Our postal service is mechanising its parcel centres and invites offers for floor-standing six-axis industrial robot arms under a framework tender. They will lift loaded trays and small containers off conveyors, turn them over and set them into sorting machines, work now done by hand.

1. Quantity: 150 arms a year.
2. Load: 50 kg, gripper included, at a reach of 2,000 mm from the upright turning axis to the gripper's mounting face. The load's centre lies up to 100 mm in front of that face.
3. Speed: at least 100°/s on the first four axes and 180°/s on the last two.
4. The arm serves conveyors all round it, so it must turn at least 300° either way from its middle position.
5. It must return to a taught position within ±0.2 mm.
6. Mass at most 1,000 kg. Floor area at most 1,000 × 900 mm, plugs included.
7. It is held by M16 anchors in our concrete floors, each good for a pull of 10 kN.
8. Our grippers fit ISO 9409-1-63-4-M6. Their hoses run outside the arm and need fixing points along it.
9. Supply: 380 V, three-phase, from a separate control cabinet that we buy elsewhere. Average draw at most 8 kW.
10. Two shifts a day indoors, 5 to 40 °C, in paper dust: IP54.
11. The arm must hold its load when power fails. If control is lost at full speed, every axis must be stopped mechanically at the end of its travel.
12. Our own fitters must be able to change worn cables with the arm still anchored. Bearings, seals and screws must be standard sizes that we can buy by tender.
13. Price: middle of the market. Upkeep counts as well as purchase.
14. The maker should have a general machine shop with gear cutting, grinding, sheet metal, welding and painting, and suppliers of castings, forgings, mouldings, extrusions, springs and drive parts.

The designer's answer:

**What 50 kg at two metres asks of the shoulder**

I start with the lengths. The shoulder axis (J2) lies 645 mm above the floor and 215 mm in front of the turning axis (J1). The lower arm is 815 mm long. The forearm lies 268 mm above the elbow axis (J3) and runs 913 mm to the wrist centre, and the flange is 200 mm further on. In one straight line, that would give 215 + 1,766 = 1,981 mm to the wrist centre. J3's upper stop holds the elbow 29° short of it, which leaves 215 + 1,712 = 1,927 mm, and 2,127 mm to the flange. I still reckon J2's load for the straight line, which puts it a little high.

With the arm level, I estimate that links and load ask about 3,250 N m of J2. Lifting at 120°/s would then take 3,250 × 2.09 = 6.8 kW, most of the 8 kW allowed, and more torque than a 3,136 N m reducer is rated for. One answer is a larger motor and reducer. Another is a counterweight: to give 1,040 N m on a 0.4 m tail it needs 1,040 / (9.81 × 0.4) = 265 kg, which takes the arm past 1,000 kg. I choose a spring balancer.

Three nested springs in a barrel behind the shoulder pull on a pin 150 mm from J2. Over a stroke of 243 mm the pull rises from 3.5 to 8.7 kN. With the arm level it is 7.8 kN on a lever of 0.133 m, or 1,040 N m. J2 is left with about 2,200 N m. Its 18 N m motor through 171:1 gives 2,600 N m continuously and 7,800 N m at peak.

The trunnions sit 41 mm below the rod's axis, so some side load reaches the rod's eye, about 0.6 kN at full stroke. Two bronze bushes, in a guide through the barrel's nose, take it.

**Keeping weight off the elbow**

J3 is the tightest axis. I estimate 1,150 N m with the load 100 mm in front of the flange, against 1,225 N m from the reducer. Motors for J5 and J6 at the wrist would be simplest to gear. But 8 kg at 913 mm adds 72 N m, and 13 N m of balance is lost behind the elbow. That 85 N m is more than the 75 N m in hand. Their cables would also have to pass J4.

So all three 1 kW wrist motors sit on the elbow's rear face and drive nested shafts through the forearm: a tube for J4, a tube for J5 inside it and a solid shaft for J6. Mitre gears turn the two inner drives at the wrist. No cable goes past the elbow, so none limits how far J4 and J6 turn. The price is that turning J4 or J5 disturbs the axes after it, and the controller must correct for that.

| Axis | Overall ratio | Needed, N m | Continuous / peak, N m |
|---|---|---|---|
| J4 | 128:1 | 165 | 320 / 960 |
| J5 | 77:1 | 147 for the load + 17 for the hand | 185 / 390 |
| J6 | 66:1 | 49 with the load 100 mm off centre | 160 / 410 |

J1 carries no weight in its turning direction. I estimate about 650 kg m² at full stretch. Its peak of 2,380 N m then gives 3.7 rad/s², or 0.7 s to full speed.

All six reducers are bought cycloidal units with their own main bearings, so the castings need no large bearing seats. Each motor has a spring-applied brake. J1's spur pair has its teeth thinned by 0.04 mm a gear. Behind the 35:1 reducer that is 0.08 / 98 / 35 × 2,127 = 0.05 mm at the flange.

**Turning without tearing the cables**

For 300° either way, cables that twist up the centre would wear in their sleeve, and slip rings for six motors and their encoders are costly and need care. I use a clock spring in the base: two flat cables, 60 × 4 mm, wound four turns round a spool. Over ±360° they wind in to five turns or out to three, and only bend. Above the spool, round cables rise through the J1 sleeve and turn with it. Four of them end at the J1 and J2 motors. The other two loop past J2, run inside the hollow lower arm and end in a splitter behind the elbow.

**Iron where it must be stiff**

The lower arm stands on one side only. That leaves both joint motors on their own axes on the other side, and gives the harness a closed way. A fork would need a second bearing at each joint.

Just above its lower hub the arm is 258 × 114 mm with 19 mm walls. Its section modulus is about 600,000 mm³, so 3,250 N m gives 5.4 MPa. Stiffness sets this section, not strength. The forearm tube, Ø102 with a Ø76 bore, has 72,000 mm³. Even J3's whole peak of 3,060 N m gives only 42 MPa.

At 150 a year I can pay for patterns but not for steel moulds, so the links are sand castings, ductile iron above J1 and plain cast iron in the base. Welded boxes would need many fitted plates round the drums. Casting asks for cored rooms, fillets and stock on the faces that are cut. Both carrier seats of the lower arm look the same way, so they are bored in one set-up. The star-shaped floor plate is flame-cut. Pins, rings and shafts are turned, gears hobbed and hardened, and the panel and box floor laser-cut. That suits the general machine shop of the brief, which buys in the castings, springs and drive parts. Hardening and plating, which the brief does not list, must be sent out.

**When control is lost**

Dogs on the lower arm meet polyurethane buffers half a degree past each end of J2 and J3. A solid stop would pass the whole shock into the castings, so each buffer sits on an aluminium cup that folds. At J2 the cup is Ø32 with a 3.5 mm wall, 313 mm², and folds at about 74 kN. The drive's peak and the arm's weight together press with 7,800 / 0.188 + 11,700 = 53,000 N, which does not fold it. I estimate 1,245 J in an overrun, taken in about 20 mm with the drive off. The cup is then replaced. With the drive still pushing at its peak, it would take 1,245 / (74 − 53) = 59 mm, and the cup is only 40 mm long. J3's cup falls short in the same way. Both axes therefore need end switches that cut the drive's power without the controller, which are not in the model yet.

J3's travel ends 45° above square to the lower arm. From about 62° on, an overrun of J2 to the rear could bring the J5 motor against the balancer before the J2 cup has folded fully. J3's own cup and buffer are 38 mm long, at a radius of 144 mm. Even crushed to nothing, they would let J3 run on by only 0.5 + 15.1 = 15.6°, to 60.6°.

**Building and servicing it**

The turret is built on its ring. The J1 reducer, spool, base and floor plate follow from below, then the J2 drive and the lower arm. The elbow goes on with its J3 drive. Wrist and forearm are built on the bench round the nested shafts, with shims setting the mitre gears, and slide into the elbow before its three motors are fitted. The balancer and the connector panel come last.

A collar on the balancer's rod keeps the springs captive. With J2 at dead centre, an M12 screw in the lid takes the spring load, so the rod's pin goes in and out unloaded.

To change the coil, the connector panel and rear box come off from above and behind. The coil is drawn out through a 200 × 66 mm window in the base while the turret is turned.

**Against the brief**

- Reach: met by calculation, 2,127 mm to the flange. Load: to be checked again with the weight of the new wrist stops. J3 has only 6% in hand without them, so a load centre further out needs a lighter load.
- Speed: met, 140°/s on J1, 120°/s on J2 to J4 and 200°/s on J5 and J6, against 100 and 180°/s. J1's motor then runs at 3,640 of its 4,500 rpm and J2's at 3,420 of 4,000.
- Turning: met, ±360°, or at least ±300° with the stop that J1 still needs.
- Return within ±0.2 mm: to be tested.
- Mass: met, 860 of 1,000 kg, before the missing stops. Floor area: met, 852 × 747 of 1,000 × 900 mm at the foot with the sockets, which leaves 148 mm for the plugs. Above it, the balancer swings out to about 640 mm from J1.
- Anchors: met only once J2's end switches keep its cup from folding flat. The worst tipping comes from an overrun into a J2 stop, about 74 × 0.188 = 14 kN m; twelve anchors at 0.41 m then see up to 2 × 14 / (12 × 0.41) = 5.7 kN. The jolt of the arm's mass on J2 may add a third, which still stays under 10 kN.
- Gripper face: met. It lies flush with the rim of the Ø112 flange. In a Ø84 recess, 8 mm deep, any wider gripper would need an adapter. Without the recess the flange weighs 0.3 kg more, which costs J3 3 N m. The flange's own screws are sunk below the face, and the outer rim has its own ring of eleven M6 threads.
- Hose fixings: met, two pads on the lower arm and three on the forearm. The wrist has none.
- 8 kW average: to be tested. Lifting at full speed takes 4.6 kW at J2 and, with losses, about 5.4 kW from its 4.5 kW motor, which can give that only in bursts. 380 V: met on paper, as no motor generates more than about 300 V at full speed.
- IP54, two shifts a day and 5 to 40 °C: to be tested. The joints have lip seals, O-rings or sealant, and a sponge-rubber strip on the rear box, left off the model, fills the gap round it.
- Holding without power: to be tested, by the six brakes.
- Mechanical stops: missed. Only J2 and J3 have them, and theirs still lack the end switches. A fixed pin cannot allow J1 two turns, so the controller alone limits it, and an overrun there could damage the coil. J4 to J6 also rely on the controller. J1 needs a loose block that the turret pushes round to a fixed stop, which still allows ±300°. Fitters must be able to take the block out from outside, since the turret turns about four times while the coil is drawn out. J4 to J6 need fixed dogs with buffers, which leave J4 and J6 less than one turn; all have to be sized for full speed.
- Cable change while anchored: met for the coil, with J1's loose block out; to be tried out for the round cables in the sleeve and the lower arm. Standard bearings, seals and screws: met, except inside the bought motors and reducers, which are changed as units. The largest O-rings, up to 303 × 2 mm, are still to be checked against stock lists.
- Price and upkeep: not costed. Both need suppliers' quotes, and upkeep also a list of wearing parts with their intervals.

One more weak spot remains. The thick places in the balancer bracket and the tilt arm may hold small shrinkage voids, so I will have the first castings cut open.

The model that follows does not yet show the stops that J1 and J4 to J6 need, nor the end switches of J2 and J3. They hold up its release, since people could be hurt without them.

design.py (build123d, millimetres) builds the pieces and their assembly, and ends with product, the parts list, where each made piece names the folder of its shop programs. Its other words: bodies: what moves as one, the first standing still; joins: how the copies of a body hold; joints: a tree, each at 0 in the pose drawn; loops: pins that close a linkage; couples: gears, screws, belts and cables; springs: their two ends; cables: drawn only; order: each copy with the way it comes from, and how far; show: about six seconds of the product at work; stands: false if it is held, hung or bolted down; mounted: what a wall, door or bench holds; yearly: how many are made in a year; spec: the ratings, loads, sizes and flows of such a product; drives: what moves each axis; tools: tool points with their payload. Part 1 of 5:

FILE: design.py
"""Six-axis floor robot, 50 kg at 2,000 mm, with a spring balancer at the shoulder."""

import functools
import math
from typing import NamedTuple

from build123d import *


# ---------------------------------------------------------------- axes and pose
J2_X, J2_Z = 215, 645
ARM, RISE, FOREARM, HAND = 815, 268, 913, 200  # J2 to J3, J3 to the forearm's axis, on to J5, on to the flange
LEAN, ROLL, PITCH = 14.7, -5, 34.5  # lower arm behind upright, J4, J5
J2_ZERO = 19  # the controller's zero lies forward of upright
J2_RANGE, J3_RANGE = (J2_ZERO - 70, J2_ZERO + 90), (-45, 70)  # forward of upright; down from square to the lower arm, and up only so far that the J5 motor clears the balancer in an overrun
J3_X, J3_Z = J2_X - ARM * math.sin(math.radians(LEAN)), J2_Z + ARM * math.cos(math.radians(LEAN))

# ---------------------------------------------------------------- standards
LEAD_IN = 0.5
PITCHES = {3: 0.5, 4: 0.7, 5: 0.8, 6: 1, 8: 1.25, 10: 1.5, 12: 1.75, 16: 2, 20: 2.5}
TAP_DRILLS = {3: 2.5, 4: 3.3, 5: 4.2, 6: 5, 8: 6.8, 10: 8.5, 12: 10.2, 16: 14, 20: 17.5}
CLEARANCES = {3: 3.4, 4: 4.5, 5: 5.5, 6: 6.6, 8: 9, 10: 11, 12: 13.5}
COUNTERBORES = {4: 8, 5: 10, 6: 11, 8: 15, 10: 18, 12: 20}
HEADS = {3: (5.5, 2.5), 4: (7, 3), 5: (8.5, 4), 6: (10, 5), 8: (13, 6), 10: (16, 8), 12: (18, 10)}  # ISO 4762: head, key
BEARINGS = {"6001": (12, 28, 8), "6003": (17, 35, 10), "NU1005": (25, 47, 12), "6305": (25, 62, 17), "6810": (50, 65, 7), "6907": (35, 55, 10), "6908": (40, 62, 12)}
SLIP, WIDE_SLIP = 0.04, 0.1  # comes off a spigot or a journal that slides home; off one that enters a milled pilot
BEARING_PRESS, CUP_PRESS, BUSH_PRESS, SLEEVE_PRESS = 0.01, 0.025, 0.04, 0.06  # of a ball bearing's ring (k5, N7); of a drawn cup in a thin tube (R6); of a bush; of the cable sleeve
GEAR_PRESS, RUBBER_PRESS = 0.02, 0.4  # of a gear or collar that is warmed and pushed on; of a rubber plug or grommet
SEAL_CHAMFER = 2.8  # squeezes an O-ring of 2 mm cord into the corner of a spigot
BACKLASH, MITRE_BACKLASH = 0.02, 0.015  # comes off each gear's teeth, as a share of the module: 0.05 mm at full reach in J1, 0.8 arcmin in J6
ELBOW_BACKLASH = 0.05  # the same in the elbow's spur pairs, whose centres stray by 0.1 and may close by 0.2; it adds 0.2 arcmin at most behind the reducers
KEY_ROOM = 0.3  # over a key
SHIM_T, COVER_SHIM_T = 0.5, 1  # chosen in steps of 0.02: to a mitre gear's mounting distance; to leave a cross shaft no end play


def tight(size):
    """The seat (N7) that holds a ball bearing's outer ring: its diameter and depth."""
    return BEARINGS[size][1] - BEARING_PRESS, BEARINGS[size][2]


class Key(NamedTuple):
    """A parallel key, DIN 6885 A, and how deep it sits in its shaft."""
    width: float
    height: float
    length: float
    sunk: float

    def top(self, shaft):
        return shaft / 2 - self.sunk + self.height


SMALL_KEY, SIDE_KEY, FLAT_KEY, SMALL_MOTOR_KEY, LARGE_MOTOR_KEY = Key(4, 4, 20, 2.5), Key(5, 5, 20, 3), Key(6, 4, 16, 2.5), Key(6, 6, 22, 3.5), Key(8, 7, 40, 4)


class Circlip(NamedTuple):
    """A retaining ring for a shaft, DIN 471, and its groove: back and lug are radial widths."""
    shaft: float
    thick: float
    groove: float
    groove_w: float
    back: float
    lug: float
    eye: float


class Mitre(NamedTuple):
    """A straight mitre gear: front and back are measured from its apex."""
    module: float
    teeth: int
    face: float
    shaft: float
    front: float
    back: float
    hub: float
    key: Key
    press: float = 0


class Spring(NamedTuple):
    """A compression spring with closed and ground ends; coils counts the active ones."""
    outside: float
    wire: float
    coils: float
    free: float

    @property
    def inside(self):
        return self.outside - 2 * self.wire


class Motor(NamedTuple):
    """A flanged servo motor: lengths run back from the mounting face."""
    frame: float
    flange: float
    body: float
    ribs: float
    fins: tuple
    cap: float
    length: float
    pilot: float
    circle: float
    screw: int
    shaft: float
    shaft_length: float
    key: Key


LARGE_MOTOR = Motor(157, 16, 148, 118, (132, 174), 108, 240, 110, 184, 10, 28, 55, LARGE_MOTOR_KEY)
TURRET_MOTOR = Motor(104, 12, 94, 66, (111, 135), 70, 175, 80, 120, 6, 19, 35, SMALL_MOTOR_KEY)
WRIST_MOTOR = Motor(94, 8, 88, 50, (72, 96), 76, 136, 80, 102, 6, 19, 35, SMALL_MOTOR_KEY)
PILOT_LENGTH = 4
PINION_GAP, PINION_HUB = 6, 32  # from the motor's face to its pinion
PINION_FLOAT, PINION_JOURNAL = 1, 8.5  # the motor locates a wrist pinion, so its shoulder stands off the bearing that its journal slides in
PLUG_SIZE, PLUG_HEIGHT = 20, 18  # the motors' power and encoder sockets


class Reducer(NamedTuple):
    """A reducer with its own output bearings: lengths run from the case's mounting face toward the output."""
    flange: float
    thick: float
    pilot: float
    rear: float
    nose: float
    front: float
    carrier: float
    out: float
    bore: float
    circle: float
    ratio: float


J1_REDUCER = Reducer(317, 34, 268, 76, 268, 34, 250, 49, 84, 292, 35)
J2_REDUCER = Reducer(332, 35, 280, 60, 280, 56, 250, 67, 48, 306, 171)
J3_REDUCER = Reducer(250, 25, 200, 38, 200, 47, 160, 57, 48, 234, 145)
J4_REDUCER = Reducer(196, 24, 140, 7, 166, 65, 130, 69, 54, 174, 57)
J5_REDUCER = Reducer(158, 17, 120, 12, 124, 17, 112, 21, 42, 144, 41)
J6_REDUCER = Reducer(138, 14, 104, 13, 112, 25.5, 92, 28, 16, 124, 41)

# ---------------------------------------------------------------- base: heights from the floor
PLATE_T, WEB_T, WEB_HALF, LOBE_TIP, LOBE_W, LOBE_R = 30, 24, 310, 429, 208, 8
ANCHOR_R, ANCHOR_PITCH, ANCHOR_D = 406, 76, 17.5  # for M16 anchors
FOOT_D, FOOT_BORE, COLLAR_D, COLLAR_Z, BASE_TOP, BASE_FLANGE_Z = 492, 392, 382, 183, 241, 205
BASE_CURVE = [(FOOT_D / 2, 32), (222, 76), (200, 122), (192.5, 153), (COLLAR_D / 2, COLLAR_Z)]
BASE_INSIDE = [(160, BASE_FLANGE_Z), (165, 150), (174, 115), (FOOT_BORE / 2 - 2, 66), (FOOT_BORE / 2, WEB_T)]
BASE_RIBS, BASE_RIB_W = 18, 16
BASE_WINDOW_W, BASE_WINDOW_H, BASE_WINDOW_R, BASE_WINDOW_Z = 200, 66, 15, 63  # the service opening, under the rear box
TRAY_D, TRAY_T, POST_R, POST = 380, 8, 181, (6.4, 14, 40)  # the harness lies coiled on the tray, inside a ring of posts
COIL_R, COIL_TURNS, COIL_BOTTOM, COIL_H, FLAT_T, COIL_T = 169.5, 4, 33, 60, 4, 9  # two flat cables and their steel band, on edge
SPOOL_R, SPOOL_NECK_D, SPOOL_BORE, SPOOL_SHOULDER, SPOOL_TOP, SPOOL_POCKET, SPOOL_POCKET_H, SPOOL_POCKET_R, SPOOL_ROOM = 45, 74, 46, 95, 157, 48, 80, 10, 0.3
JUNCTION_REAR, JUNCTION_Y, JUNCTION_W, JUNCTION_FOOT_X, JUNCTION_FOOT_TOP = -225, 46, 60, -260, 42
BOX_REAR, BOX_STEP, BOX_W, BOX_TOP, BOX_WALL, BOX_R, BOX_BLEND, BOX_ROOM = -446, -348, 316, 150, 9, 20, 26, 4
DUCT_REAR, DUCT_W, DUCT_TOP = -310, 284, 108
SHEET_T, FLOOR_FRONT = 3, -WEB_HALF - 2
PANEL_W, PANEL_H, PANEL_T, PANEL_FRAME, PANEL_Z, PANEL_X = 246, 90, 6, 14, 78, BOX_REAR - 3
GASKET_T, GASKET_GAP = 1.5, 1.2  # free and squeezed
POWER_SOCKET, SIGNAL_SOCKET = (-66, 51, 57), (-8, 36, 44)  # y, shell, flange
BOARD_W, BOARD_H, BOARD_T, BOARD_Y, STANDOFF = 76, 56, 1.6, 60, 25

# ---------------------------------------------------------------- turret
BAND_D, BAND_BOTTOM, BAND_TOP, NECK_D, PLATFORM_D, PLATFORM_BOTTOM, PLATFORM_TOP, RING_RIB_W = 336, 268, 338, 172, 378, 400, 423, 14
J1_FACE = BASE_TOP + J1_REDUCER.out
J1_TABLE_D, GEAR_ROOM_D, GEAR_ROOM_TOP, NECK_BORE, COLUMN_D = 312, 206, 321, 92, 74
J1_MODULE, J1_TEETH, J1_PINION_TEETH, J1_GEAR_Z, J1_GEAR_W, J1_GEAR_BORE = 2, 98, 22, 299, 18, 72
J1_OFFSET, J1_AZIMUTH = J1_MODULE * (J1_TEETH + J1_PINION_TEETH) / 2, -100.5
J1_BEARING_Z, J1_PINION_TOP = 330, PLATFORM_TOP - PINION_GAP
SLEEVE_D, SLEEVE_BORE, SLEEVE_BOTTOM, SLEEVE_FLANGE, SLEEVE_FLANGE_T = 58, 50, 135, 80, 8
TURRET_FOOT_TOP, PEDESTAL_REAR = 457, 41
DRUM_D, DRUM_RIM_D, DRUM_NEAR, DRUM_FAR, DRUM_FLOOR, DRUM_WALL = 372, 344, -125, 58, -95, -70
J2_MOTOR_Y, J2_SCREW_Y, J2_SEAT_Y = -106, -111, 0
LUG_ANGLE, LUG_W, LUG_H, LUG_L = 17, 28, 22, 30
DOG_W, BUFFER_H, BUFFER_SPIGOT, CUP_FLOOR, OVERRUN = 28, 8, 4, 4, 0.5  # the stops of J2 and J3; degrees from the end of a range to its buffer
INPUT_HUB, INPUT_SEAL = 45, (45, 65, 8)

# ---------------------------------------------------------------- balancer: along the rod, from the trunnion
TRUNNION_X, TRUNNION_Z, BALANCER_Y, TRUNNION_D, TRUNNION_HALF, CHEEK_T, CHEEK_R = -296, 579, 140, 30, 122, 32, 47
CAP_D, CAP_T, TRUNNION_BOSS_D = 90, 12, 66
CHEEK_NEAR, CHEEK_FAR = BALANCER_Y - TRUNNION_HALF - 1, BALANCER_Y + TRUNNION_HALF + 1
BARREL_D, BARREL_BORE, BARREL_RISE, BARREL_REAR, BARREL_FLOOR, BARREL_NOSE, LID_T = 216, 193, 41, -273, 160, 184, 9
GUIDE_REAR, GUIDE_FRONT, GUIDE_D, ROD_D, ROD_BUSH, ROD_WIPER = 64, 244, 62, 30, (30, 38, 30), (30, 38, 7)
PIN_R, PIN_ANGLE, PIN_D, PIN_BODY, PIN_HEAD, PIN_HEAD_T, PIN_GAP, EAR_R, EAR_GAP, EAR_T = 150, 175, 20, 32, 56, 8, 0.5, 33, 36, 20
ROD_WAY_R, ROD_WAY_ANGLE, ROD_WAY_W = 76, 215, 56  # the floor of the rod's slot in the hub's rim, and its width beside the ears
ROD_END_LENGTH, ROD_END_W, ROD_THREAD, ROD_PITCH, ROD_LENGTH, PISTON_T, PISTON_D = 77, 33, 20, 1.5, 504, 12, 187
STOP_COLLAR_D, STOP_COLLAR_FLATS, STOP_COLLAR_NUT, STOP_COLLAR_SKIRT, JACK_BOSS_D, JACK_BOSS_H = 48, 41, 16, 24.5, 40, 5
SPRINGS = {"Outer spring": Spring(187, 14, 7.5, 600), "Inner spring": Spring(141, 11, 10.5, 600), "Core spring": Spring(112, 9, 13.5, 540)}
SPRING_ROOM, SPRING_PILOT = 3, 12  # on the diameter of a spring's pilot; its height
BRACKET_FOOT_T = 24

# ---------------------------------------------------------------- lower arm: heights along it, from J2
ARM_INNER, ARM_WALL = 85, 19
ARM_ROWS = [  # height, half width, outer face, radius of the edges
    (0, 155, 207, 9), (70, 147, 205, 20), (140, 135, 202, 38), (210, 129, 199, 44), (330, 126, 195, 44),
    (450, 123, 190, 44), (570, 120, 183, 43), (690, 115, 171, 37), (755, 114, 162, 24), (ARM, 115, 154, 8),
]
HUB_D, HUB_INNER, HUB_OUTER, HUB_FLOOR, HUB_RIM_D, HUB_BOSS_D, SPOKE_W = 312, 63, 208, 94, 280, 76, 14
TOP_HUB_D, TOP_HUB_INNER, TOP_HUB_OUTER, TOP_HUB_FLOOR, TOP_HUB_RIM_D, TOP_RING_D, TOP_RECESS_D = 234, 73, 156, 102, 210, 156, 90
OPENING_D, OPENINGS, ARM_BLOCKS, BLOCK_SLOT = 50, (284, 535), ((210, 22), (657, 22)), (38, 12)
ARM_PADS, ARM_PAD = (215, 598), (24, 60, 5)  # on the outer face, for a user's cable clamps: heights; size

# ---------------------------------------------------------------- elbow and forearm: along the forearm, from J3
ELBOW_D, ELBOW_RIM_D, ELBOW_NEAR, ELBOW_FAR, ELBOW_FLOOR, ELBOW_WALL = 272, 256, -74, 68, -50, -26
J3_MOTOR_Y, J3_SCREW_Y, J3_SEAT_Y = -60, -63, 20
GEAR_CASE_D, GEAR_CASE_BORE, ELBOW_REAR, ELBOW_FRONT, ELBOW_FLANGE_D, ELBOW_FLANGE_X, ELBOW_PILOT = 160, 142, -103, 78, 194, 51, 146
POD_D, POD_STEP, POD_TIP, POD_PLATE, POD_BEARING_X, ELBOW_NECK_REAR = 98, -4, 44, 104, 26, -110
CORE_STOCK, BACK_STOCK = 2.5, 2  # cast on where a gear runs close to the wall, and where a flange bears screw heads
WRIST_MODULE, WRIST_GEAR_W, WRIST_TEETH_SUM = 1.5, 14, 130
POD_OFFSET = WRIST_MODULE * WRIST_TEETH_SUM / 2
STAGES = {"J4": (90, 6, 90), "J5": (85, -22, -90), "J6": (80, -50, 0)}  # the gear's teeth, its rear face, the motor's angle from the top
POD_FACES = {"J4": ELBOW_REAR, "J5": ELBOW_REAR, "J6": ELBOW_REAR - 9}
FOREARM_D, FOREARM_BORE, FOREARM_FLANGE_X, FOREARM_HUB_D, FOREARM_NOSE_X, J4_SEAT_X = 102, 76, 94, 154, 655, 678
FOREARM_PADS = [(154, 60, 67), (534, 62, 66), (166, 54, -61)]  # start, length, height above or below the axis
PAD_W = 26
REAR_BEARING_X, FRONT_BEARING_X = ELBOW_FRONT - 8, 641
J4_TUBE, J4_TUBE_END, J4_TUBE_BORE, J4_TUBE_REAR, J4_TUBE_FRONT = 45, 40, 31, 19, 693
J4_CIRCLIP, J4_FLOAT = Circlip(J4_TUBE_END, 1.75, 37.5, 1.85, 4.4, 6, 2.5), 0.4  # holds each bearing on the J4 tube; the front one stands off its seat's floor
J5_TUBE, J5_TUBE_END, J5_TUBE_BORE, NEEDLE, NEEDLE_DEPTH = 28, 25, 17, (12, 18, 12), 40
J6_SHAFT_D, J6_SHAFT_REAR = 12, ELBOW_REAR + 9
ADAPTER_D, ADAPTER_REAR, ADAPTER_FRONT, WRIST_PILOT = 164, 744, 769, 120

# ---------------------------------------------------------------- wrist and hand: from the wrist's centre
WRIST_REAR, WRIST_FLANGE_X, WRIST_D, WRIST_SHOULDER, CROSS_D = ADAPTER_FRONT - FOREARM, -132, 131, -83, 78
J5_SEAT_Y, J5_RING_Y, J5_STEP_Y, J5_STEP_D = 48, 32, 24, 128
LARGE_MITRE, SMALL_MITRE = Mitre(2, 26, 9, J5_TUBE_END, 25, 39, 38, FLAT_KEY), Mitre(1.5, 20, 6, J6_SHAFT_D, 11.5, 34, 22, SMALL_KEY, GEAR_PRESS)
HOLLOW_MITRE = LARGE_MITRE._replace(back=62, hub=40)  # on the J5 tube; the J6 shaft's locating bearing sits in it
SIDE_TEETH, SIDE_GEAR_Y, SIDE_GEAR_W, SIDE_GEAR_BORE, CROSS_BEARING_Y = 55, 50, 12, 15, 36
SIDE_CENTRES = WRIST_MODULE * SIDE_TEETH
CASE_INNER, CASE_FLOOR, CASE_OUTER, CASE_HALF, CASE_END, CASE_WAIST, CASE_R = -46, -58, -75, 49, 50, 43, 9
COVER_T, COVER_BOSS_D, COVER_BOSS_H = 9, 42, 6
SIDE_GEAR_FACE, HAND_SEAL = -CASE_OUTER - COVER_SHIM_T, (50, 58, 4)
NOSE_D, NOSE_REAR, J6_SEAT_X, HAND_PAD_X, HAND_PAD_HALF = 137, 130, 150, 85, 38
DISC_D, DISC_INNER, DISC_OUTER, TILT_HALF, TILT_END = 162, 66, 80, 56, 128
FLANGE_D, FLANGE_T = 112, 24
ISO_CIRCLE, ISO_PILOT, ISO_PILOT_DEPTH = 63, 40, 6  # ISO 9409-1-63-4-M6, flush with the flange's rim


# ================================================================ planes and features
def on_x(x, y=0, z=0, way=1):
    return Plane((x, y, z), (0, 0, 1), (way, 0, 0))


def on_y(y, x=0, z=0, way=1):
    return Plane((x, y, z), (0, 0, 1), (0, way, 0))


def on_z(z, x=0, y=0, way=1):
    return Plane((x, y, z), (1, 0, 0), (0, 0, way))


def side(y):
    """For sketches in side view, drawn as (x, z)."""
    return Plane.XZ.offset(-y)


def polar(radius, angle):
    return radius * math.cos(math.radians(angle)), radius * math.sin(math.radians(angle))


def circle_of(diameter, count, start=0):
    return [polar(diameter / 2, start + 360 * k / count) for k in range(count)]


def corners(half_u, half_v, u=0, v=0):
    return [(u + a * half_u, v + b * half_v) for a, b in ((1, 1), (-1, 1), (-1, -1), (1, -1))]


def radial(radius, angle, height):
    """A plane on a cylinder about z that looks outward."""
    return Plane((*polar(radius, angle), height), (0, 0, 1), (*polar(1, angle), 0))


def on_rim(radius, angle, y, x=0, z=0):
    """A plane on a cylinder about y that looks outward."""
    u, v = polar(1, angle)
    return Plane((x + radius * u, y, z + radius * v), (0, 1, 0), (u, 0, v))


def broken(points):
    """A closed outline with its chamfers worked in: a third number above zero is the chamfer at that corner."""
    out = []
    for before, point, after in zip([points[-1], *points], points, [*points[1:], points[0]]):
        size = point[2] if len(point) > 2 else 0
        for other in (before, after) if size > 0 else (point,):
            share = size / math.dist(point[:2], other[:2]) if size > 0 else 0
            out.append((point[0] + (other[0] - point[0]) * share, point[1] + (other[1] - point[1]) * share))
    return out


def outline(points, plane):
    """A sketch through corners (u, v); a third number is a chamfer, or a radius if it is below zero."""
    with BuildSketch(plane) as sketch:
        Polygon(*broken(points), align=None)
        for point in points:
            if len(point) > 2 and point[2] < 0:
                fillet(sketch.vertices().sort_by_distance((*point[:2], 0))[0], -point[2])
    return sketch.sketch


def turned(profile, plane=Plane.XY, mode=Mode.ADD):
    """Revolves a profile of (radius, height) about the plane's normal."""
    return revolve(outline(profile, Plane(plane.origin, plane.x_dir, -plane.y_dir)), Axis(plane.origin, plane.z_dir), mode=mode)


def barrel(diameter, start, end, plane=Plane.XY, mode=Mode.ADD, bore=0, edge=0):
    """A cylinder or tube along the plane's normal."""
    return turned([(bore / 2, start), (diameter / 2, start, edge), (diameter / 2, end, edge), (bore / 2, end)], plane, mode)


def slab(points, start, end, mode=Mode.ADD):
    """An outline in side view, extruded from one y to another."""
    return extrude(outline(points, side(start)), end - start, dir=(0, 1, 0), mode=mode)


def block(plane, length, width, height, radius=0, mode=Mode.ADD):
    """A rectangle with round corners that stands on the plane."""
    return extrude(outline([(*p, -radius) for p in corners(length / 2, width / 2)], plane), height, dir=plane.z_dir, mode=mode)


class Seat(NamedTuple):
    """A bored recess that runs in from a face, with a lead-in at its mouth."""
    name: str
    face: Plane
    d: float
    depth: float
    lead_in: float = LEAD_IN

    def profile(self):
        mouth = [(self.d / 2 + self.lead_in, 0), (self.d / 2, -self.lead_in)] if self.lead_in else [(self.d / 2, 0)]
        return [(0, 0), *mouth, (self.d / 2, -self.depth), (0, -self.depth)]


class Holes(NamedTuple):
    """A pattern of like holes that run in from a face. kind: clear, tap, ream or plain; sunk: the counterbore's depth; fine: a fine thread's pitch."""
    name: str
    face: Plane
    spots: list
    kind: str
    size: float
    depth: float
    through: bool = False
    sunk: float = 0
    fine: float = 0

    @property
    def pitch(self):
        return self.fine or PITCHES.get(self.size, 0)

    @property
    def d(self):
        return CLEARANCES[self.size] if self.kind == "clear" else self.size

    @property
    def drill(self):
        return {"tap": self.size - self.fine if self.fine else TAP_DRILLS.get(self.size), "ream": self.size - (0.2 if self.size < 13 else 0.5)}.get(self.kind, self.d)

    @property
    def drill_depth(self):
        return self.depth + {"tap": 3 * self.pitch, "ream": 0.5}.get(self.kind, 0)

    def profile(self):
        mouth = [(COUNTERBORES[self.size] / 2, 0), (COUNTERBORES[self.size] / 2, -self.sunk)] if self.sunk else []
        wall = [(self.d / 2, -self.sunk), (self.d / 2, -self.depth)]
        if self.through or self.kind == "clear":
            return [(0, 0), *mouth, *wall, (0, -self.depth)]
        pilot = [(self.drill / 2, -self.depth), (self.drill / 2, -self.drill_depth)] if self.drill < self.d else []
        return [(0, 0), *mouth, *wall, *pilot, (0, -self.drill_depth - self.drill / 2 / math.tan(math.radians(59)))]

    def places(self, lift=0):
        """Where a screw's head bears in each hole."""
        return [self.face.location * Pos(u, v, lift - self.sunk) for u, v in self.spots]

    def threads(self):
        return [{"male": False, "d": self.size, "pitch": self.pitch, "from": tuple(p.position), "to": tuple((p * Pos(0, 0, -self.depth)).position)} for p in self.places()]


def zero_mark(face):
    """One of two holes, on either side of a joint, that take a two-pin gauge at its zero. They tell the motor's turn; its encoder tells the rest"""
    return Holes("zero mark", face, [(0, 0)], "plain", 3, 3)


def grease_port(face, length, size=8):
    """The thread of a plug, and the way that runs on from it"""
    plug = Holes("grease plug", face, [(0, 0)], "tap", size, size + 3)
    return [Holes("grease way", face, plug.spots, "plain", plug.drill, length, through=True), plug]


def cutter(feature):
    with BuildPart() as tool:
        turned(feature.profile())
    return tool.part


def machine(*features):
    """Cuts seats and holes out of the part that is being built."""
    for feature in features:
        tool = cutter(feature)
        places = feature.places(feature.sunk) if isinstance(feature, Holes) else [feature.face.location]
        add([tool.moved(place) for place in places], clean=False, mode=Mode.SUBTRACT)


def keyseat(key, shaft, height):
    """Mills a key's seat into a shaft along z, on its +x side."""
    with BuildSketch(on_x(shaft / 2 - key.sunk, z=height)) as seat:
        SlotOverall(key.length, key.width)
    extrude(seat.sketch, key.height, mode=Mode.SUBTRACT)


def fitted_key(key, shaft, height):
    """The key that a bought shaft comes with."""
    with BuildSketch(on_x(shaft / 2 - key.sunk, z=height)) as seat:
        SlotOverall(key.length, key.width - SLIP)
    extrude(seat.sketch, key.height)


def keyway(key, bore, start, end):
    """Broaches a keyway into a bore along z, on its +x side."""
    reach = key.top(bore) + KEY_ROOM
    block(on_z(start, x=reach / 2), reach, key.width, end - start, mode=Mode.SUBTRACT)


def flank(module, teeth, backlash):
    """Half a tooth gap: (radius, angle from the gap's middle) from the root to just past the tip."""
    pitch, pressure = module * teeth / 2, math.radians(20)
    base, root = pitch * math.cos(pressure), pitch - 1.25 * module
    involute = lambda angle: math.tan(angle) - angle
    half_gap = lambda r: math.degrees((math.pi * module + 2 * backlash) / (4 * pitch) - involute(pressure) + involute(math.acos(min(base / r, 1))))
    return [(r, half_gap(r)) for r in (root, max(base, root + 0.25 * module), pitch, pitch + 1.1 * module)]


def tooth_gaps(module, teeth, height, backlash):
    root, low, middle, tip = flank(module, teeth, backlash * module)
    with BuildSketch() as gap:
        with BuildLine():
            Polyline(polar(*low), polar(*root), polar(root[0], -root[1]), polar(low[0], -low[1]))
            for way in (1, -1):
                ThreePointArc(*(polar(r, way * a) for r, a in (low, middle, tip)))
            Line(polar(*tip), polar(tip[0], -tip[1]))
        make_face()
    return [gap.face().moved(Pos(0, 0, height) * Rot(0, 0, (k + 0.5) * 360 / teeth)) for k in range(teeth)]


def hob(module, teeth, start, end, backlash=BACKLASH):
    """Cuts involute teeth, the first one on +x. They are hobbed soft and skived to size once hard; both cuts stand as one"""
    extrude(tooth_gaps(module, teeth, start, backlash), end - start, dir=(0, 0, 1), clean=False, mode=Mode.SUBTRACT)


def tip_radius(module, teeth):
    return module * (teeth + 2) / 2


def in_mesh(gear, teeth, mate, mate_teeth):
    """Turns the place of a mating spur or mitre gear about its own axis, so that tooth meets gap."""
    first, second = Plane(gear), Plane(mate)
    if abs(first.z_dir.dot(second.z_dir)) > 0.5:
        between = second.origin - first.origin
        contact = (between - first.z_dir * between.dot(first.z_dir)).normalized()
        mate_contact = -contact
    else:
        contact, mate_contact = second.z_dir, first.z_dir
    bearing = lambda plane, way: math.degrees(math.atan2(way.dot(plane.y_dir), way.dot(plane.x_dir)))
    sense = math.copysign(1, first.z_dir.cross(contact).dot(second.z_dir.cross(mate_contact)))
    turn = bearing(second, mate_contact) + sense * (180 - bearing(first, contact) * teeth) / mate_teeth
    return mate * Rot(0, 0, turn % (360 / mate_teeth))


# ================================================================ base
FOOT_SPOTS = circle_of(436, 16, 191.25)[1:-1]  # none under the window
BOX_SPOTS, BOX_PILLAR_W = [(-264, 0), (-290, 0)], 22  # the box is screwed down from above, through a pillar, so that it comes off an anchored robot
FLOOR_SPOTS = [(x, way * (width / 2 - 13)) for x, width in ((BOX_REAR + 23, BOX_W), (DUCT_REAR - 17, (BOX_W + DUCT_W) / 2)) for way in (1, -1)]
ANCHOR_SPOTS = [polar(math.hypot(ANCHOR_R, k * ANCHOR_PITCH), lobe + math.degrees(math.atan2(k * ANCHOR_PITCH, ANCHOR_R))) for lobe in range(45, 360, 90) for k in (-1, 0, 1)]
ANCHOR_HOLES = Holes("anchor holes", on_z(PLATE_T), ANCHOR_SPOTS[::3] + ANCHOR_SPOTS[2::3], "plain", ANCHOR_D, PLATE_T, through=True)
# The middle hole of each lobe is tapped for an M20 eyebolt (DIN 580) or a fork bracket, by which the robot is moved; its anchor passes the thread's core
LIFTING_HOLES = Holes("lifting threads", on_z(PLATE_T), ANCHOR_SPOTS[1::3], "tap", 20, PLATE_T, through=True)
PLATE_BASE_HOLES = Holes("base screws", on_z(0, way=-1), FOOT_SPOTS, "clear", 12, WEB_T, sunk=13)
PLATE_BOX_HOLES = Holes("box screws", on_z(WEB_T), BOX_SPOTS, "tap", 8, WEB_T, through=True)
PLATE_TRAY_HOLES = Holes("tray screws", on_z(WEB_T), circle_of(2 * POST_R, 10, 180)[1:], "tap", 6, 15)  # none before the window
PLATE_JUNCTION_HOLES = Holes("junction screws", on_z(WEB_T), [(JUNCTION_FOOT_X, JUNCTION_Y + way * 16) for way in (1, -1)], "tap", 6, 15)
PLATE_RECESS_D = FOOT_D + 0.6
WEB_END = WEB_HALF - LOBE_W / math.sqrt(2)
WEB_CORNERS = [(WEB_HALF, -WEB_END), (WEB_HALF, WEB_END), (WEB_END, WEB_HALF), (-WEB_END, WEB_HALF), (-WEB_HALF, WEB_END), (-WEB_HALF, -WEB_END), (-WEB_END, -WEB_HALF), (WEB_END, -WEB_HALF)]


def plate_lobes():
    with BuildSketch() as cross:
        for angle in (45, -45):
            RectangleRounded(2 * LOBE_TIP, LOBE_W, LOBE_R, rotation=angle)
    return cross.sketch


def plate_outline():
    with BuildSketch() as star:
        add(plate_lobes())
        Polygon(*WEB_CORNERS, align=None)
    return star.sketch


def plate_pads():
    """What is left at full thickness round the base and the rear box."""
    with BuildSketch() as pads:
        add(plate_lobes())
        Circle(PLATE_RECESS_D / 2, mode=Mode.SUBTRACT)
        Rectangle(WEB_HALF, DUCT_W + 2 * BOX_ROOM, align=(Align.MAX, Align.CENTER), mode=Mode.SUBTRACT)
    return pads.sketch


def make_star_plate():
    with BuildPart() as part:
        extrude(plate_outline(), WEB_T)
        extrude(plate_pads(), PLATE_T)
        machine(ANCHOR_HOLES, LIFTING_HOLES, PLATE_BASE_HOLES, PLATE_BOX_HOLES, PLATE_TRAY_HOLES, PLATE_JUNCTION_HOLES)
    return part.part


TRAY_HOLES = Holes("screws", on_z(TRAY_T), PLATE_TRAY_HOLES.spots, "plain", 9, TRAY_T, through=True)  # wide, so that it can grow when warm


def make_coil_tray():  # the harness's coil slides on it
    with BuildPart() as part:
        barrel(TRAY_D, 0, TRAY_T)
        machine(TRAY_HOLES)
    return part.part


SPOOL_SCREWS = [radial(SPOOL_NECK_D / 2, angle, (SLEEVE_BOTTOM + SPOOL_TOP) / 2) for angle in (60, 180, 300)]
SPOOL_SLEEVE_HOLES = [Holes("sleeve screw", face, [(0, 0)], "clear", 4, (SPOOL_NECK_D - SLEEVE_D) / 2 + 1) for face in SPOOL_SCREWS]
SPOOL_SEATS = [Seat("sleeve", on_z(SPOOL_TOP), SLEEVE_D + SPOOL_ROOM, SPOOL_TOP - SLEEVE_BOTTOM, 1), Seat("cable way", on_z(SLEEVE_BOTTOM), SPOOL_BORE, SLEEVE_BOTTOM - SPOOL_SHOULDER - 10, 1)]
SPOOL_JUNCTION_HOLES = Holes("junction screws", on_x(SPOOL_R + COIL_T, z=COIL_BOTTOM + COIL_H / 2), circle_of(COIL_H / 2, 2), "clear", 5, SPOOL_R + COIL_T - SPOOL_POCKET / 2, sunk=13)


def snail():
    """The spool's outline grows by the coil's thickness in one turn, so that the second turn lies smoothly over the first."""
    first, middle, last = SPOOL_R, SPOOL_R + COIL_T / 2, SPOOL_R + COIL_T
    with BuildSketch(on_z(COIL_BOTTOM)) as section:
        with BuildLine():
            ThreePointArc((-first, 0), ((middle - first) / 2, (middle + first) / 2), (middle, 0))
            ThreePointArc((middle, 0), ((middle - last) / 2, -(middle + last) / 2), (-last, 0))
            Line((-last, 0), (-first, 0))
        make_face()
    return section.sketch


def junction_pocket(room, mode):
    """Open toward the snail's step, where the coil leaves."""
    block(on_z(COIL_BOTTOM, SPOOL_POCKET / 2 - SPOOL_R), 2 * SPOOL_R, SPOOL_POCKET + 2 * room, SPOOL_POCKET_H, SPOOL_POCKET_R, mode)


def make_coil_spool():  # turns with the cable sleeve and winds the harness's coil
    with BuildPart() as part:
        extrude(snail(), SPOOL_SHOULDER - COIL_BOTTOM, dir=(0, 0, 1))
        barrel(SPOOL_NECK_D, SPOOL_SHOULDER, SPOOL_TOP)
        junction_pocket(SPOOL_ROOM, Mode.SUBTRACT)
        machine(*SPOOL_SEATS, *SPOOL_SLEEVE_HOLES, SPOOL_JUNCTION_HOLES)
    return part.part


BASE_FOOT_HOLES = Holes("plate screws", on_z(WEB_T, way=-1), FOOT_SPOTS, "tap", 12, 22)
J1_CASE_SPOTS = circle_of(J1_REDUCER.circle, BASE_RIBS)
BASE_SCREW_FACE = Seat("screw face", on_z(BASE_FLANGE_Z, way=-1), J1_REDUCER.circle + 21, 2, 0)
BASE_CASE_HOLES = Holes("reducer screws", BASE_SCREW_FACE.face.offset(-BASE_SCREW_FACE.depth), J1_CASE_SPOTS, "clear", 12, BASE_TOP - BASE_FLANGE_Z - BASE_SCREW_FACE.depth)
BASE_SEAT = Seat("reducer pilot", on_z(BASE_TOP), J1_REDUCER.pilot, BASE_TOP - BASE_FLANGE_Z, 1)
BASE_MARK = zero_mark(on_z(BASE_TOP, 19 - COLLAR_D / 2))
BASE_RIB_HOLES = Holes("rib holes", on_z(BASE_TOP), circle_of(COLLAR_D - 18, BASE_RIBS), "plain", 6.8, 10)
J1_DRAIN_AZIMUTH, J1_DRAIN_Z, DRAIN_PIPE_D = 130, BASE_TOP - J1_REDUCER.rear + 9, 14
BASE_DRAIN_HOLE = Holes("drain pipe", radial(COLLAR_D / 2 + 1, J1_DRAIN_AZIMUTH, J1_DRAIN_Z), [(0, 0)], "plain", DRAIN_PIPE_D + 0.5, 33, through=True)


def base_bell(gap=0):
    with BuildSketch(Plane.XZ) as section:
        with BuildLine():
            curve = [(r + gap, z) for r, z in BASE_CURVE]
            Spline(*curve)
            Polyline(curve[-1], (J1_REDUCER.flange / 2, BASE_TOP), (0, BASE_TOP), (0, WEB_T), (FOOT_D / 2 + gap, WEB_T), curve[0])
        make_face()
    return section.sketch


@functools.cache
def base_form():
    with BuildPart() as part:
        revolve(base_bell(), Axis.Z)
        with BuildSketch(on_z(COLLAR_Z - 2)):
            with PolarLocations(COLLAR_D / 2 - 20.5, BASE_RIBS):
                RectangleRounded(40, BASE_RIB_W + 1, 6.5)
        extrude(amount=BASE_TOP - COLLAR_Z + 2, taper=1)
        turned([(0, BASE_FLANGE_Z), (*BASE_INSIDE[0], -3), *[(*p, -30) for p in BASE_INSIDE[1:-1]], BASE_INSIDE[-1], (0, WEB_T)], mode=Mode.SUBTRACT)
        block(on_x(-COLLAR_D / 3, z=BASE_WINDOW_Z, way=-1), BASE_WINDOW_H, BASE_WINDOW_W, FOOT_D / 3, BASE_WINDOW_R, Mode.SUBTRACT)
    return part.part


def make_base():
    with BuildPart() as part:
        add(base_form())
        machine(BASE_SEAT, BASE_SCREW_FACE, BASE_FOOT_HOLES, BASE_CASE_HOLES, BASE_RIB_HOLES, BASE_DRAIN_HOLE, BASE_MARK)
    return part.part


PANEL_SPOTS = [(u, v) for u in (-PANEL_H / 2 + 7, PANEL_H / 2 - 7) for v in (-PANEL_W / 2 + 7, 0, PANEL_W / 2 - 7)]
BOX_PLATE_HOLES = Holes("plate screws", on_z(DUCT_TOP), BOX_SPOTS, "clear", 8, DUCT_TOP - WEB_T, sunk=9)
BOX_FLOOR_HOLES = Holes("floor screws", on_z(WEB_T, way=-1), FLOOR_SPOTS, "tap", 5, 12)
BOX_PANEL_HOLES = Holes("panel screws", on_x(PANEL_X, z=PANEL_Z, way=-1), PANEL_SPOTS, "tap", 5, BOX_REAR + BOX_WALL - PANEL_X, through=True)


def box_shell(inset, bottom):
    """The rear box's outer shape, or its room: a tall end that blends into a lower, narrower duct, which runs into the base."""
    def arch(x, width, top):
        half, radius = width / 2 - inset, BOX_R - inset
        return outline([(-half, bottom), (half, bottom), (half, top - inset, -radius), (-half, top - inset, -radius)], Plane.YZ.offset(x))

    steps = (BOX_STEP - inset / 2, DUCT_REAR - inset / 2)
    sections = [arch(BOX_REAR + inset, BOX_W, BOX_TOP), arch(steps[0], BOX_W, BOX_TOP), arch(steps[1], DUCT_W, DUCT_TOP), arch(-COLLAR_D / 4, DUCT_W, DUCT_TOP)]
    with BuildPart() as shell:
        loft(sections, ruled=True)
        for x, radius in ((BOX_REAR + inset, BOX_R - 2 - inset), (steps[0], BOX_R - 2 - inset), (steps[1], BOX_BLEND + inset)):
            fillet([edge for edge in shell.edges() if abs(edge.center().X - x) < 0.01 and edge.center().Z > bottom + 1], radius)
    return shell.part


@functools.cache
def rear_box_form():
    outside, room = box_shell(0, WEB_T), box_shell(BOX_WALL, WEB_T - 1)
    with BuildPart() as part:
        add(outside)
        block(on_x(BOX_REAR + 2, z=PANEL_Z, way=-1), PANEL_H, PANEL_W, BOX_REAR + 2 - PANEL_X, 6)
        add(room, mode=Mode.SUBTRACT)
        (front, _), (rear, _) = BOX_SPOTS
        block(on_z(WEB_T, (front + rear) / 2), front - rear + BOX_PILLAR_W, BOX_PILLAR_W, DUCT_TOP - BOX_WALL / 2 - WEB_T, 8)
        for x, y in FLOOR_SPOTS:
            turned([(0, WEB_T), (10, WEB_T), (10, WEB_T + 36, -8), (0, WEB_T + 36)], on_z(0, x, y))
        block(on_x(PANEL_X, z=PANEL_Z), PANEL_H - 2 * PANEL_FRAME, PANEL_W - 2 * PANEL_FRAME, 2 * BOX_WALL, 5, Mode.SUBTRACT)
        revolve(base_bell(BOX_ROOM), Axis.Z, mode=Mode.SUBTRACT)  # a sponge-rubber strip on the box fills this gap and the floor's; it is left off
    return part.part


def make_rear_box():
    with BuildPart() as part:
        add(rear_box_form())
        machine(BOX_PLATE_HOLES, BOX_FLOOR_HOLES, BOX_PANEL_HOLES)
    return part.part


FLOOR_HOLES = Holes("screws", on_z(0, way=-1), FLOOR_SPOTS, "clear", 5, SHEET_T)
FLOOR_SIDE = [(BOX_REAR + 2, BOX_W / 2 - 2, 4 - BOX_R), (BOX_STEP, BOX_W / 2 - 2, 4 - BOX_R), (FLOOR_FRONT, DUCT_W / 2 - 1, -5)]


def make_box_floor():
    with BuildPart() as part:
        extrude(outline([(x, -y, r) for x, y, r in FLOOR_SIDE] + FLOOR_SIDE[::-1], Plane.XY), SHEET_T)
        machine(FLOOR_HOLES)
    return part.part


# The panel lies flat: x is up on the robot, y is the robot's y, and z looks outward.
socket_spots = lambda socket: corners(socket[2] / 2 - 5, socket[2] / 2 - 5, 0, socket[0])
BOARD_SPOTS = corners(BOARD_H / 2 - 4, BOARD_W / 2 - 4, 0, BOARD_Y)
STANDOFF_D, PANEL_R = 4.2, 6
PANEL_HOLES = Holes("panel screws", on_z(PANEL_T), PANEL_SPOTS, "clear", 5, PANEL_T)
PANEL_SOCKET_HOLES = Holes("socket screws", on_z(PANEL_T), socket_spots(POWER_SOCKET) + socket_spots(SIGNAL_SOCKET), "tap", 4, PANEL_T, through=True)
PANEL_EARTH_HOLE = Holes("earth screw", on_z(PANEL_T), [(-22, -102)], "tap", 5, PANEL_T, through=True)
PANEL_STANDOFF_HOLES = Holes("standoffs", on_z(PANEL_T), BOARD_SPOTS, "plain", STANDOFF_D, PANEL_T, through=True)
CELL_WINDOW = Holes("cell window", on_z(PANEL_T), [(0, BOARD_Y + 12)], "plain", 50, PANEL_T, through=True)


def make_connector_panel():
    with BuildPart() as part:
        with BuildSketch():
            RectangleRounded(PANEL_H, PANEL_W, PANEL_R)
            for y, shell, _ in (POWER_SOCKET, SIGNAL_SOCKET):
                with Locations((0, y)):
                    Circle(shell / 2 + 0.5, mode=Mode.SUBTRACT)
        extrude(amount=PANEL_T)
        machine(PANEL_HOLES, PANEL_SOCKET_HOLES, PANEL_EARTH_HOLE, PANEL_STANDOFF_HOLES, CELL_WINDOW)
    return part.part


def make_panel_gasket():
    with BuildPart() as part:
        with BuildSketch():
            RectangleRounded(PANEL_H, PANEL_W, PANEL_R)
            RectangleRounded(PANEL_H - 2 * PANEL_FRAME, PANEL_W - 2 * PANEL_FRAME, PANEL_R - 1, mode=Mode.SUBTRACT)
            with Locations(*PANEL_SPOTS):
                Circle(PANEL_HOLES.d / 2, mode=Mode.SUBTRACT)
        extrude(amount=GASKET_T)
    return part.part


BOARD_PLUGS = {"cabinet": (0, 27), "elbow": (0, 15), "J1": (-11, 3), "J2": (11, 3)}
BOARD_CELL_Y = -19.5
BOARD_CELL_HOLES = Holes("cell holder", on_z(BOARD_T), [(x, BOARD_CELL_Y) for x in (-8.5, 8.5)], "plain", 3.2, BOARD_T, through=True)
BOARD_HOLES = Holes("screws", on_z(BOARD_T), corners(BOARD_H / 2 - 4, BOARD_W / 2 - 4), "plain", 3.2, BOARD_T, through=True)


def make_encoder_board():
    with BuildPart() as part:
        Box(BOARD_H, BOARD_W, BOARD_T, align=(Align.CENTER, Align.CENTER, Align.MIN))
        machine(BOARD_HOLES, BOARD_CELL_HOLES)
    return part.part


# ================================================================ turret
J1_MOTOR_XY = polar(J1_OFFSET, J1_AZIMUTH)
J1_CARRIER_SPOTS = circle_of(228, 12, J1_AZIMUTH)[1:]
TURRET_SPOTS = [polar(70, end + k * 22) for end in (0, 180) for k in range(-2, 3)]
TURRET_DOWEL, BRACKET_SPOTS, CLAMP_SPOT = [(70, 118)], [(-130, 100), (-60, 100), (-95, 140), (-60, 140)], (5, 160)
BRACKET_DOWELS = [(-104, 94), (-54, 164)]
flipped = lambda spots: [(u, -v) for u, v in spots]
motor_spots = lambda motor: circle_of(motor.circle, 4, 45)
RING_SKIRT = Seat("carrier pilot", on_z(BAND_BOTTOM, way=-1), J1_REDUCER.flange + 3, 9, 1)
RING_PILOT = Seat("carrier pilot", on_z(BAND_BOTTOM + RING_SKIRT.depth, way=-1), J1_TABLE_D, J1_FACE - BAND_BOTTOM - RING_SKIRT.depth, 1)
RING_SLEEVE_SEAT = Seat("sleeve", on_z(PLATFORM_TOP), SLEEVE_D, PLATFORM_TOP - PLATFORM_BOTTOM, 1)

J1_BEARING_MOUTH, J1_BEARING_FLOOR = J1_BEARING_Z + BEARINGS["6907"][2] + 4, J1_BEARING_Z - 1
RING_PINION_SEATS = [  # the motor locates the pinion, so the outer ring of its bearing floats in a short G7 seat and slides in by hand
    Seat("motor pilot", on_z(PLATFORM_TOP, *J1_MOTOR_XY), TURRET_MOTOR.pilot, 6),
    Seat("bearing passage", on_z(PLATFORM_TOP - 6, *J1_MOTOR_XY), BEARINGS["6907"][1] + 3, PLATFORM_TOP - 6 - J1_BEARING_MOUTH),
    Seat("pinion bearing", on_z(J1_BEARING_MOUTH, *J1_MOTOR_XY), BEARINGS["6907"][1] + SLIP / 2, J1_BEARING_MOUTH - J1_BEARING_FLOOR, 0),
    Seat("pinion passage", on_z(J1_BEARING_FLOOR, *J1_MOTOR_XY), 51, J1_BEARING_FLOOR - GEAR_ROOM_TOP, 0),
]
RING_CARRIER_HOLES = Holes("carrier screws", on_z(J1_FACE, way=-1), flipped(J1_CARRIER_SPOTS), "tap", 12, 22)
RING_TURRET_HOLES = Holes("turret screws", on_z(GEAR_ROOM_TOP, way=-1), TURRET_SPOTS, "clear", 12, PLATFORM_TOP - GEAR_ROOM_TOP, sunk=12)
RING_MOTOR_HOLES = Holes("motor screws", on_z(PLATFORM_TOP, *J1_MOTOR_XY), motor_spots(TURRET_MOTOR), "tap", 6, 12)
RING_BRACKET_HOLES = Holes("bracket screws", on_z(PLATFORM_TOP), BRACKET_SPOTS, "tap", 12, PLATFORM_TOP - PLATFORM_BOTTOM, through=True)
RING_CLAMP_HOLE = Holes("cable clamp", on_z(PLATFORM_TOP), [CLAMP_SPOT], "tap", 6, 13)
RING_GREASE_HOLES = [Holes("grease plug", radial(BAND_D / 2, J1_AZIMUTH + angle, GEAR_ROOM_TOP - 11), [(0, 0)], "tap", 10, 13) for angle in (195, 255)]
RING_GREASE_WAYS = [Holes("grease way", holes.face, holes.spots, "plain", holes.drill, (BAND_D - GEAR_ROOM_D) / 2 + 1, through=True) for holes in RING_GREASE_HOLES]
RING_DOWEL_HOLES = Holes("dowels", on_z(PLATFORM_TOP), TURRET_DOWEL + BRACKET_DOWELS, "ream", 10, 12)
RING_MARK = zero_mark(radial(BAND_D / 2, 180, J1_FACE + 6))


@functools.cache
def turret_ring_form():
    neck, band, platform = NECK_D / 2, BAND_D / 2, PLATFORM_D / 2
    with BuildPart() as part:
        turned([(0, BAND_BOTTOM), (band, BAND_BOTTOM), (band, BAND_TOP, -5), (neck, BAND_TOP, -8), (neck, PLATFORM_BOTTOM, -8), (platform, PLATFORM_BOTTOM), (platform, PLATFORM_TOP), (0, PLATFORM_TOP)])
        for angle in range(45, 360, 90):
            rib = Plane(x_dir=(*polar(1, angle), 0), z_dir=(*polar(1, angle - 90), 0), origin=(0, 0, 0))
            extrude(outline([(neck - 10, BAND_TOP - 6), (band - 5, BAND_TOP - 6), (platform - 3, PLATFORM_BOTTOM + 1), (neck - 10, PLATFORM_BOTTOM + 1)], rib), RING_RIB_W / 2, both=True)
        barrel(COLUMN_D, BAND_TOP - 1, PLATFORM_BOTTOM + 1, on_z(0, *J1_MOTOR_XY))
        turned([(0, BAND_BOTTOM), (GEAR_ROOM_D / 2, BAND_BOTTOM), (GEAR_ROOM_D / 2, GEAR_ROOM_TOP, -3), (NECK_BORE / 2, GEAR_ROOM_TOP), (NECK_BORE / 2, PLATFORM_BOTTOM, -5), (0, PLATFORM_BOTTOM)], mode=Mode.SUBTRACT)
        barrel(58, BAND_BOTTOM, GEAR_ROOM_TOP, on_z(0, *J1_MOTOR_XY), Mode.SUBTRACT)
    return part.part


def make_turret_ring():  # both its joint faces are laid in anaerobic flange sealant, which shuts the screw holes off
    with BuildPart() as part:
        add(turret_ring_form())
        machine(RING_SKIRT, RING_PILOT, RING_SLEEVE_SEAT, *RING_PINION_SEATS)
        machine(RING_CARRIER_HOLES, RING_TURRET_HOLES, RING_MOTOR_HOLES, RING_BRACKET_HOLES, RING_CLAMP_HOLE, RING_DOWEL_HOLES, RING_MARK, *RING_GREASE_HOLES, *RING_GREASE_WAYS)
    return part.part


SLEEVE_TUBE, SLEEVE_FIT, SLEEVE_END = SLEEVE_D - WIDE_SLIP, SLEEVE_D + SLEEVE_PRESS, SLEEVE_BOTTOM - PLATFORM_TOP
SLEEVE_PROFILE = [
    (SLEEVE_BORE / 2, SLEEVE_END, 1.5), (SLEEVE_TUBE / 2, SLEEVE_END, 1), (SLEEVE_TUBE / 2, -RING_SLEEVE_SEAT.depth - 2), (SLEEVE_FIT / 2, -RING_SLEEVE_SEAT.depth), (SLEEVE_FIT / 2, 0),
    ((SLEEVE_FLANGE - SLIP) / 2, 0), ((SLEEVE_FLANGE - SLIP) / 2, SLEEVE_FLANGE_T, 1), (SLEEVE_BORE / 2, SLEEVE_FLANGE_T, 2),
]
SLEEVE_SPOOL_HOLES = [
    Holes("spool screw", Plane(Pos(0, 0, -PLATFORM_TOP) * face.offset((SLEEVE_D - SPOOL_NECK_D) / 2).location), [(0, 0)], "tap", 4, (SLEEVE_D - SLEEVE_BORE) / 2 + 0.5, through=True) for face in SPOOL_SCREWS
]


def make_cable_sleeve():
    with BuildPart() as part:
        turned(SLEEVE_PROFILE)
        machine(*SLEEVE_SPOOL_HOLES)
    return part.part


CENTRE_GEAR_PROFILE = [(J1_GEAR_BORE / 2, 0, LEAD_IN), (tip_radius(J1_MODULE, J1_TEETH), 0), (tip_radius(J1_MODULE, J1_TEETH), J1_GEAR_W), (J1_GEAR_BORE / 2, J1_GEAR_W, LEAD_IN)]
CENTRE_GEAR_HOLES = Holes("sleeve screws", on_z(J1_GEAR_W), circle_of(100, 6), "clear", 6, J1_GEAR_W, sunk=6.2)


def make_centre_gear():
    with BuildPart() as part:
        turned(CENTRE_GEAR_PROFILE)
        hob(J1_MODULE, J1_TEETH, 0, J1_GEAR_W)
        machine(CENTRE_GEAR_HOLES)
    return part.part


class Pinion(NamedTuple):
    """A pinion cut on its shaft, with a keyed socket for the motor at z = 0."""
    module: float
    teeth: int
    start: float
    end: float
    hub: float
    outside: list
    journal: tuple  # diameter, from, to
    backlash: float = BACKLASH

    SOCKET, CHIP_ROOM = 30, 6

    def profile(self):
        bore = WRIST_MOTOR.shaft / 2
        return [(bore, 0, LEAD_IN), *self.outside, (0, self.outside[-1][1]), (0, self.SOCKET + self.CHIP_ROOM), (bore, self.SOCKET + self.CHIP_ROOM)]

    def set_screw(self):
        return Holes("set screw", radial(self.hub / 2, 90, 14), [(0, 0)], "tap", 6, self.hub / 2 - 8, through=True)


def j1_pinion():
    tip, journal, shoulder = tip_radius(J1_MODULE, J1_PINION_TEETH), (BEARINGS["6907"][0] + BEARING_PRESS) / 2, J1_PINION_TOP - J1_BEARING_Z
    start, end = J1_PINION_TOP - J1_GEAR_Z - J1_GEAR_W - 1, J1_PINION_TOP - J1_GEAR_Z + 1
    outside = [(17, 0, 1), (17, shoulder - 14), (journal, shoulder - 12), (journal, shoulder), (19.4, shoulder), (19.4, start), (tip, start), (tip, end)]
    return Pinion(J1_MODULE, J1_PINION_TEETH, start, end, 34, outside, (2 * journal, shoulder - 12, shoulder))


def wrist_pinion(stage):
    gear_teeth, gear_x, _ = STAGES[stage]
    rear = POD_FACES[stage] + PINION_GAP
    teeth, start, shoulder = WRIST_TEETH_SUM - gear_teeth, gear_x - 1 - rear, POD_BEARING_X - PINION_FLOAT - rear
    tip, end, journal = tip_radius(WRIST_MODULE, teeth), start + WRIST_GEAR_W + 2, (BEARINGS["6001"][0] - 0.02) / 2
    outside = [(PINION_HUB / 2, 0, 1), (PINION_HUB / 2, start), (tip, start), (tip, end), (8.4, end), (8.4, shoulder), (journal, shoulder), (journal, shoulder + PINION_JOURNAL, LEAD_IN)]
    return Pinion(WRIST_MODULE, teeth, start, end, PINION_HUB, outside, (2 * journal, shoulder, shoulder + PINION_JOURNAL), ELBOW_BACKLASH)


PINIONS = {"J1": j1_pinion(), **{stage: wrist_pinion(stage) for stage in STAGES}}


def pinion_shaft(pinion):
    with BuildPart() as part:
        turned(pinion.profile())
        hob(pinion.module, pinion.teeth, pinion.start, pinion.end, pinion.backlash)
        keyway(SMALL_MOTOR_KEY, WRIST_MOTOR.shaft, 0, pinion.SOCKET - 2)
        machine(pinion.set_screw())
    return part.part


def make_j1_pinion():
    return pinion_shaft(PINIONS["J1"])


def make_j4_pinion():
    return pinion_shaft(PINIONS["J4"])


def make_j5_pinion():
    return pinion_shaft(PINIONS["J5"])


def make_j6_pinion():
    return pinion_shaft(PINIONS["J6"])


class Drum(NamedTuple):
    """The housing of J2 or J3, along y: motor recess, wall and reducer room."""
    x: float
    z: float
    d: float
    rim: float
    near: float
    far: float
    floor: float
    wall: float
    motor_y: float
    screw_y: float
    seat_y: float
    screw: int
    grease: tuple
    drain_angle: float
    reducer: Reducer

    def at(self, y, way=1):
        return on_y(y, self.x, self.z, way)

    def lug_top(self):
        return on_rim(self.d / 2 + LUG_H, LUG_ANGLE, self.far - LUG_L / 2 - 3, self.x, self.z)

    def hollow(self):
        """Sinks the recess with its screw bosses and motor pad, cores the reducer's room and adds the lug."""
        axis, pad = self.at(0), LARGE_MOTOR.frame + 8
        turned([(0, self.near), (self.rim / 2, self.near), (self.rim / 2, self.floor, -3), (0, self.floor)], axis, Mode.SUBTRACT)
        with BuildSketch(self.at(self.screw_y)) as bosses:
            with PolarLocations(self.reducer.circle / 2 + self.screw, 16):
                SlotOverall(4.2 * self.screw, 2.2 * self.screw)
            Circle(self.rim / 2 + 2, mode=Mode.INTERSECT)
        extrude(bosses.sketch, self.floor - self.screw_y + 1)
        with BuildSketch(self.at(self.motor_y)) as seat:
            RectangleRounded(pad, pad, 6)
            Circle(self.reducer.circle / 2 - 1.1 * self.screw - 0.5, mode=Mode.INTERSECT)
        extrude(seat.sketch, self.floor - self.motor_y + 1)
        room, neck, mouth = self.reducer.pilot / 2 + 3, self.reducer.pilot / 2 - 3, self.reducer.flange / 2 + 3
        turned([(0, self.wall), (room, self.wall, -5), (room, self.seat_y - 14), (neck, self.seat_y - 14), (neck, self.seat_y + 3), (mouth, self.seat_y + 3, -1.5), (mouth, self.far), (0, self.far)], axis, Mode.SUBTRACT)
        block(self.lug_top().offset(-LUG_H - 4), LUG_L, LUG_W, LUG_H + 4, 4)

    def motor_seats(self):
        pilot, seal = 6, INPUT_SEAL[2] + 4
        return [
            Seat("motor pilot", self.at(self.motor_y, -1), LARGE_MOTOR.pilot, pilot),
            Seat("lip seal", self.at(self.motor_y + pilot, -1), INPUT_SEAL[1], seal),
            Seat("input gear passage", self.at(self.motor_y + pilot + seal, -1), 52, self.wall - self.motor_y - pilot - seal, 0),
        ]

    def reducer_seats(self):
        return [Seat("reducer face", self.at(self.seat_y + 3), self.reducer.flange + 2, 3, 0), Seat("reducer pilot", self.at(self.seat_y), self.reducer.pilot, 14, 1)]

    def case_holes(self):
        return Holes("reducer screws", self.at(self.screw_y, -1), circle_of(self.reducer.circle, 16), "clear", self.screw, self.seat_y - self.screw_y, sunk=2)

    def motor_holes(self):
        return Holes("motor screws", self.at(self.motor_y, -1), motor_spots(LARGE_MOTOR), "tap", LARGE_MOTOR.screw, 18)

    def drain(self):
        """At the bottom of the reducer's room. Grease goes in at the carrier, on the far side of the discs, and comes out here"""
        return grease_port(on_rim(self.d / 2, self.drain_angle, self.wall + 11, self.x, self.z), (self.d - self.reducer.pilot) / 2 - 2, 10)

    def grease_holes(self):  # the vent and the level plug
        return Holes("grease plugs", self.at(self.floor, -1), [polar(self.grease[0], 90 + k * self.grease[1]) for k in (-1, 1)], "tap", 10, self.wall - self.floor, through=True)

    def features(self):
        return [*self.motor_seats(), *self.reducer_seats(), self.case_holes(), self.motor_holes(), self.grease_holes(), *self.drain()]
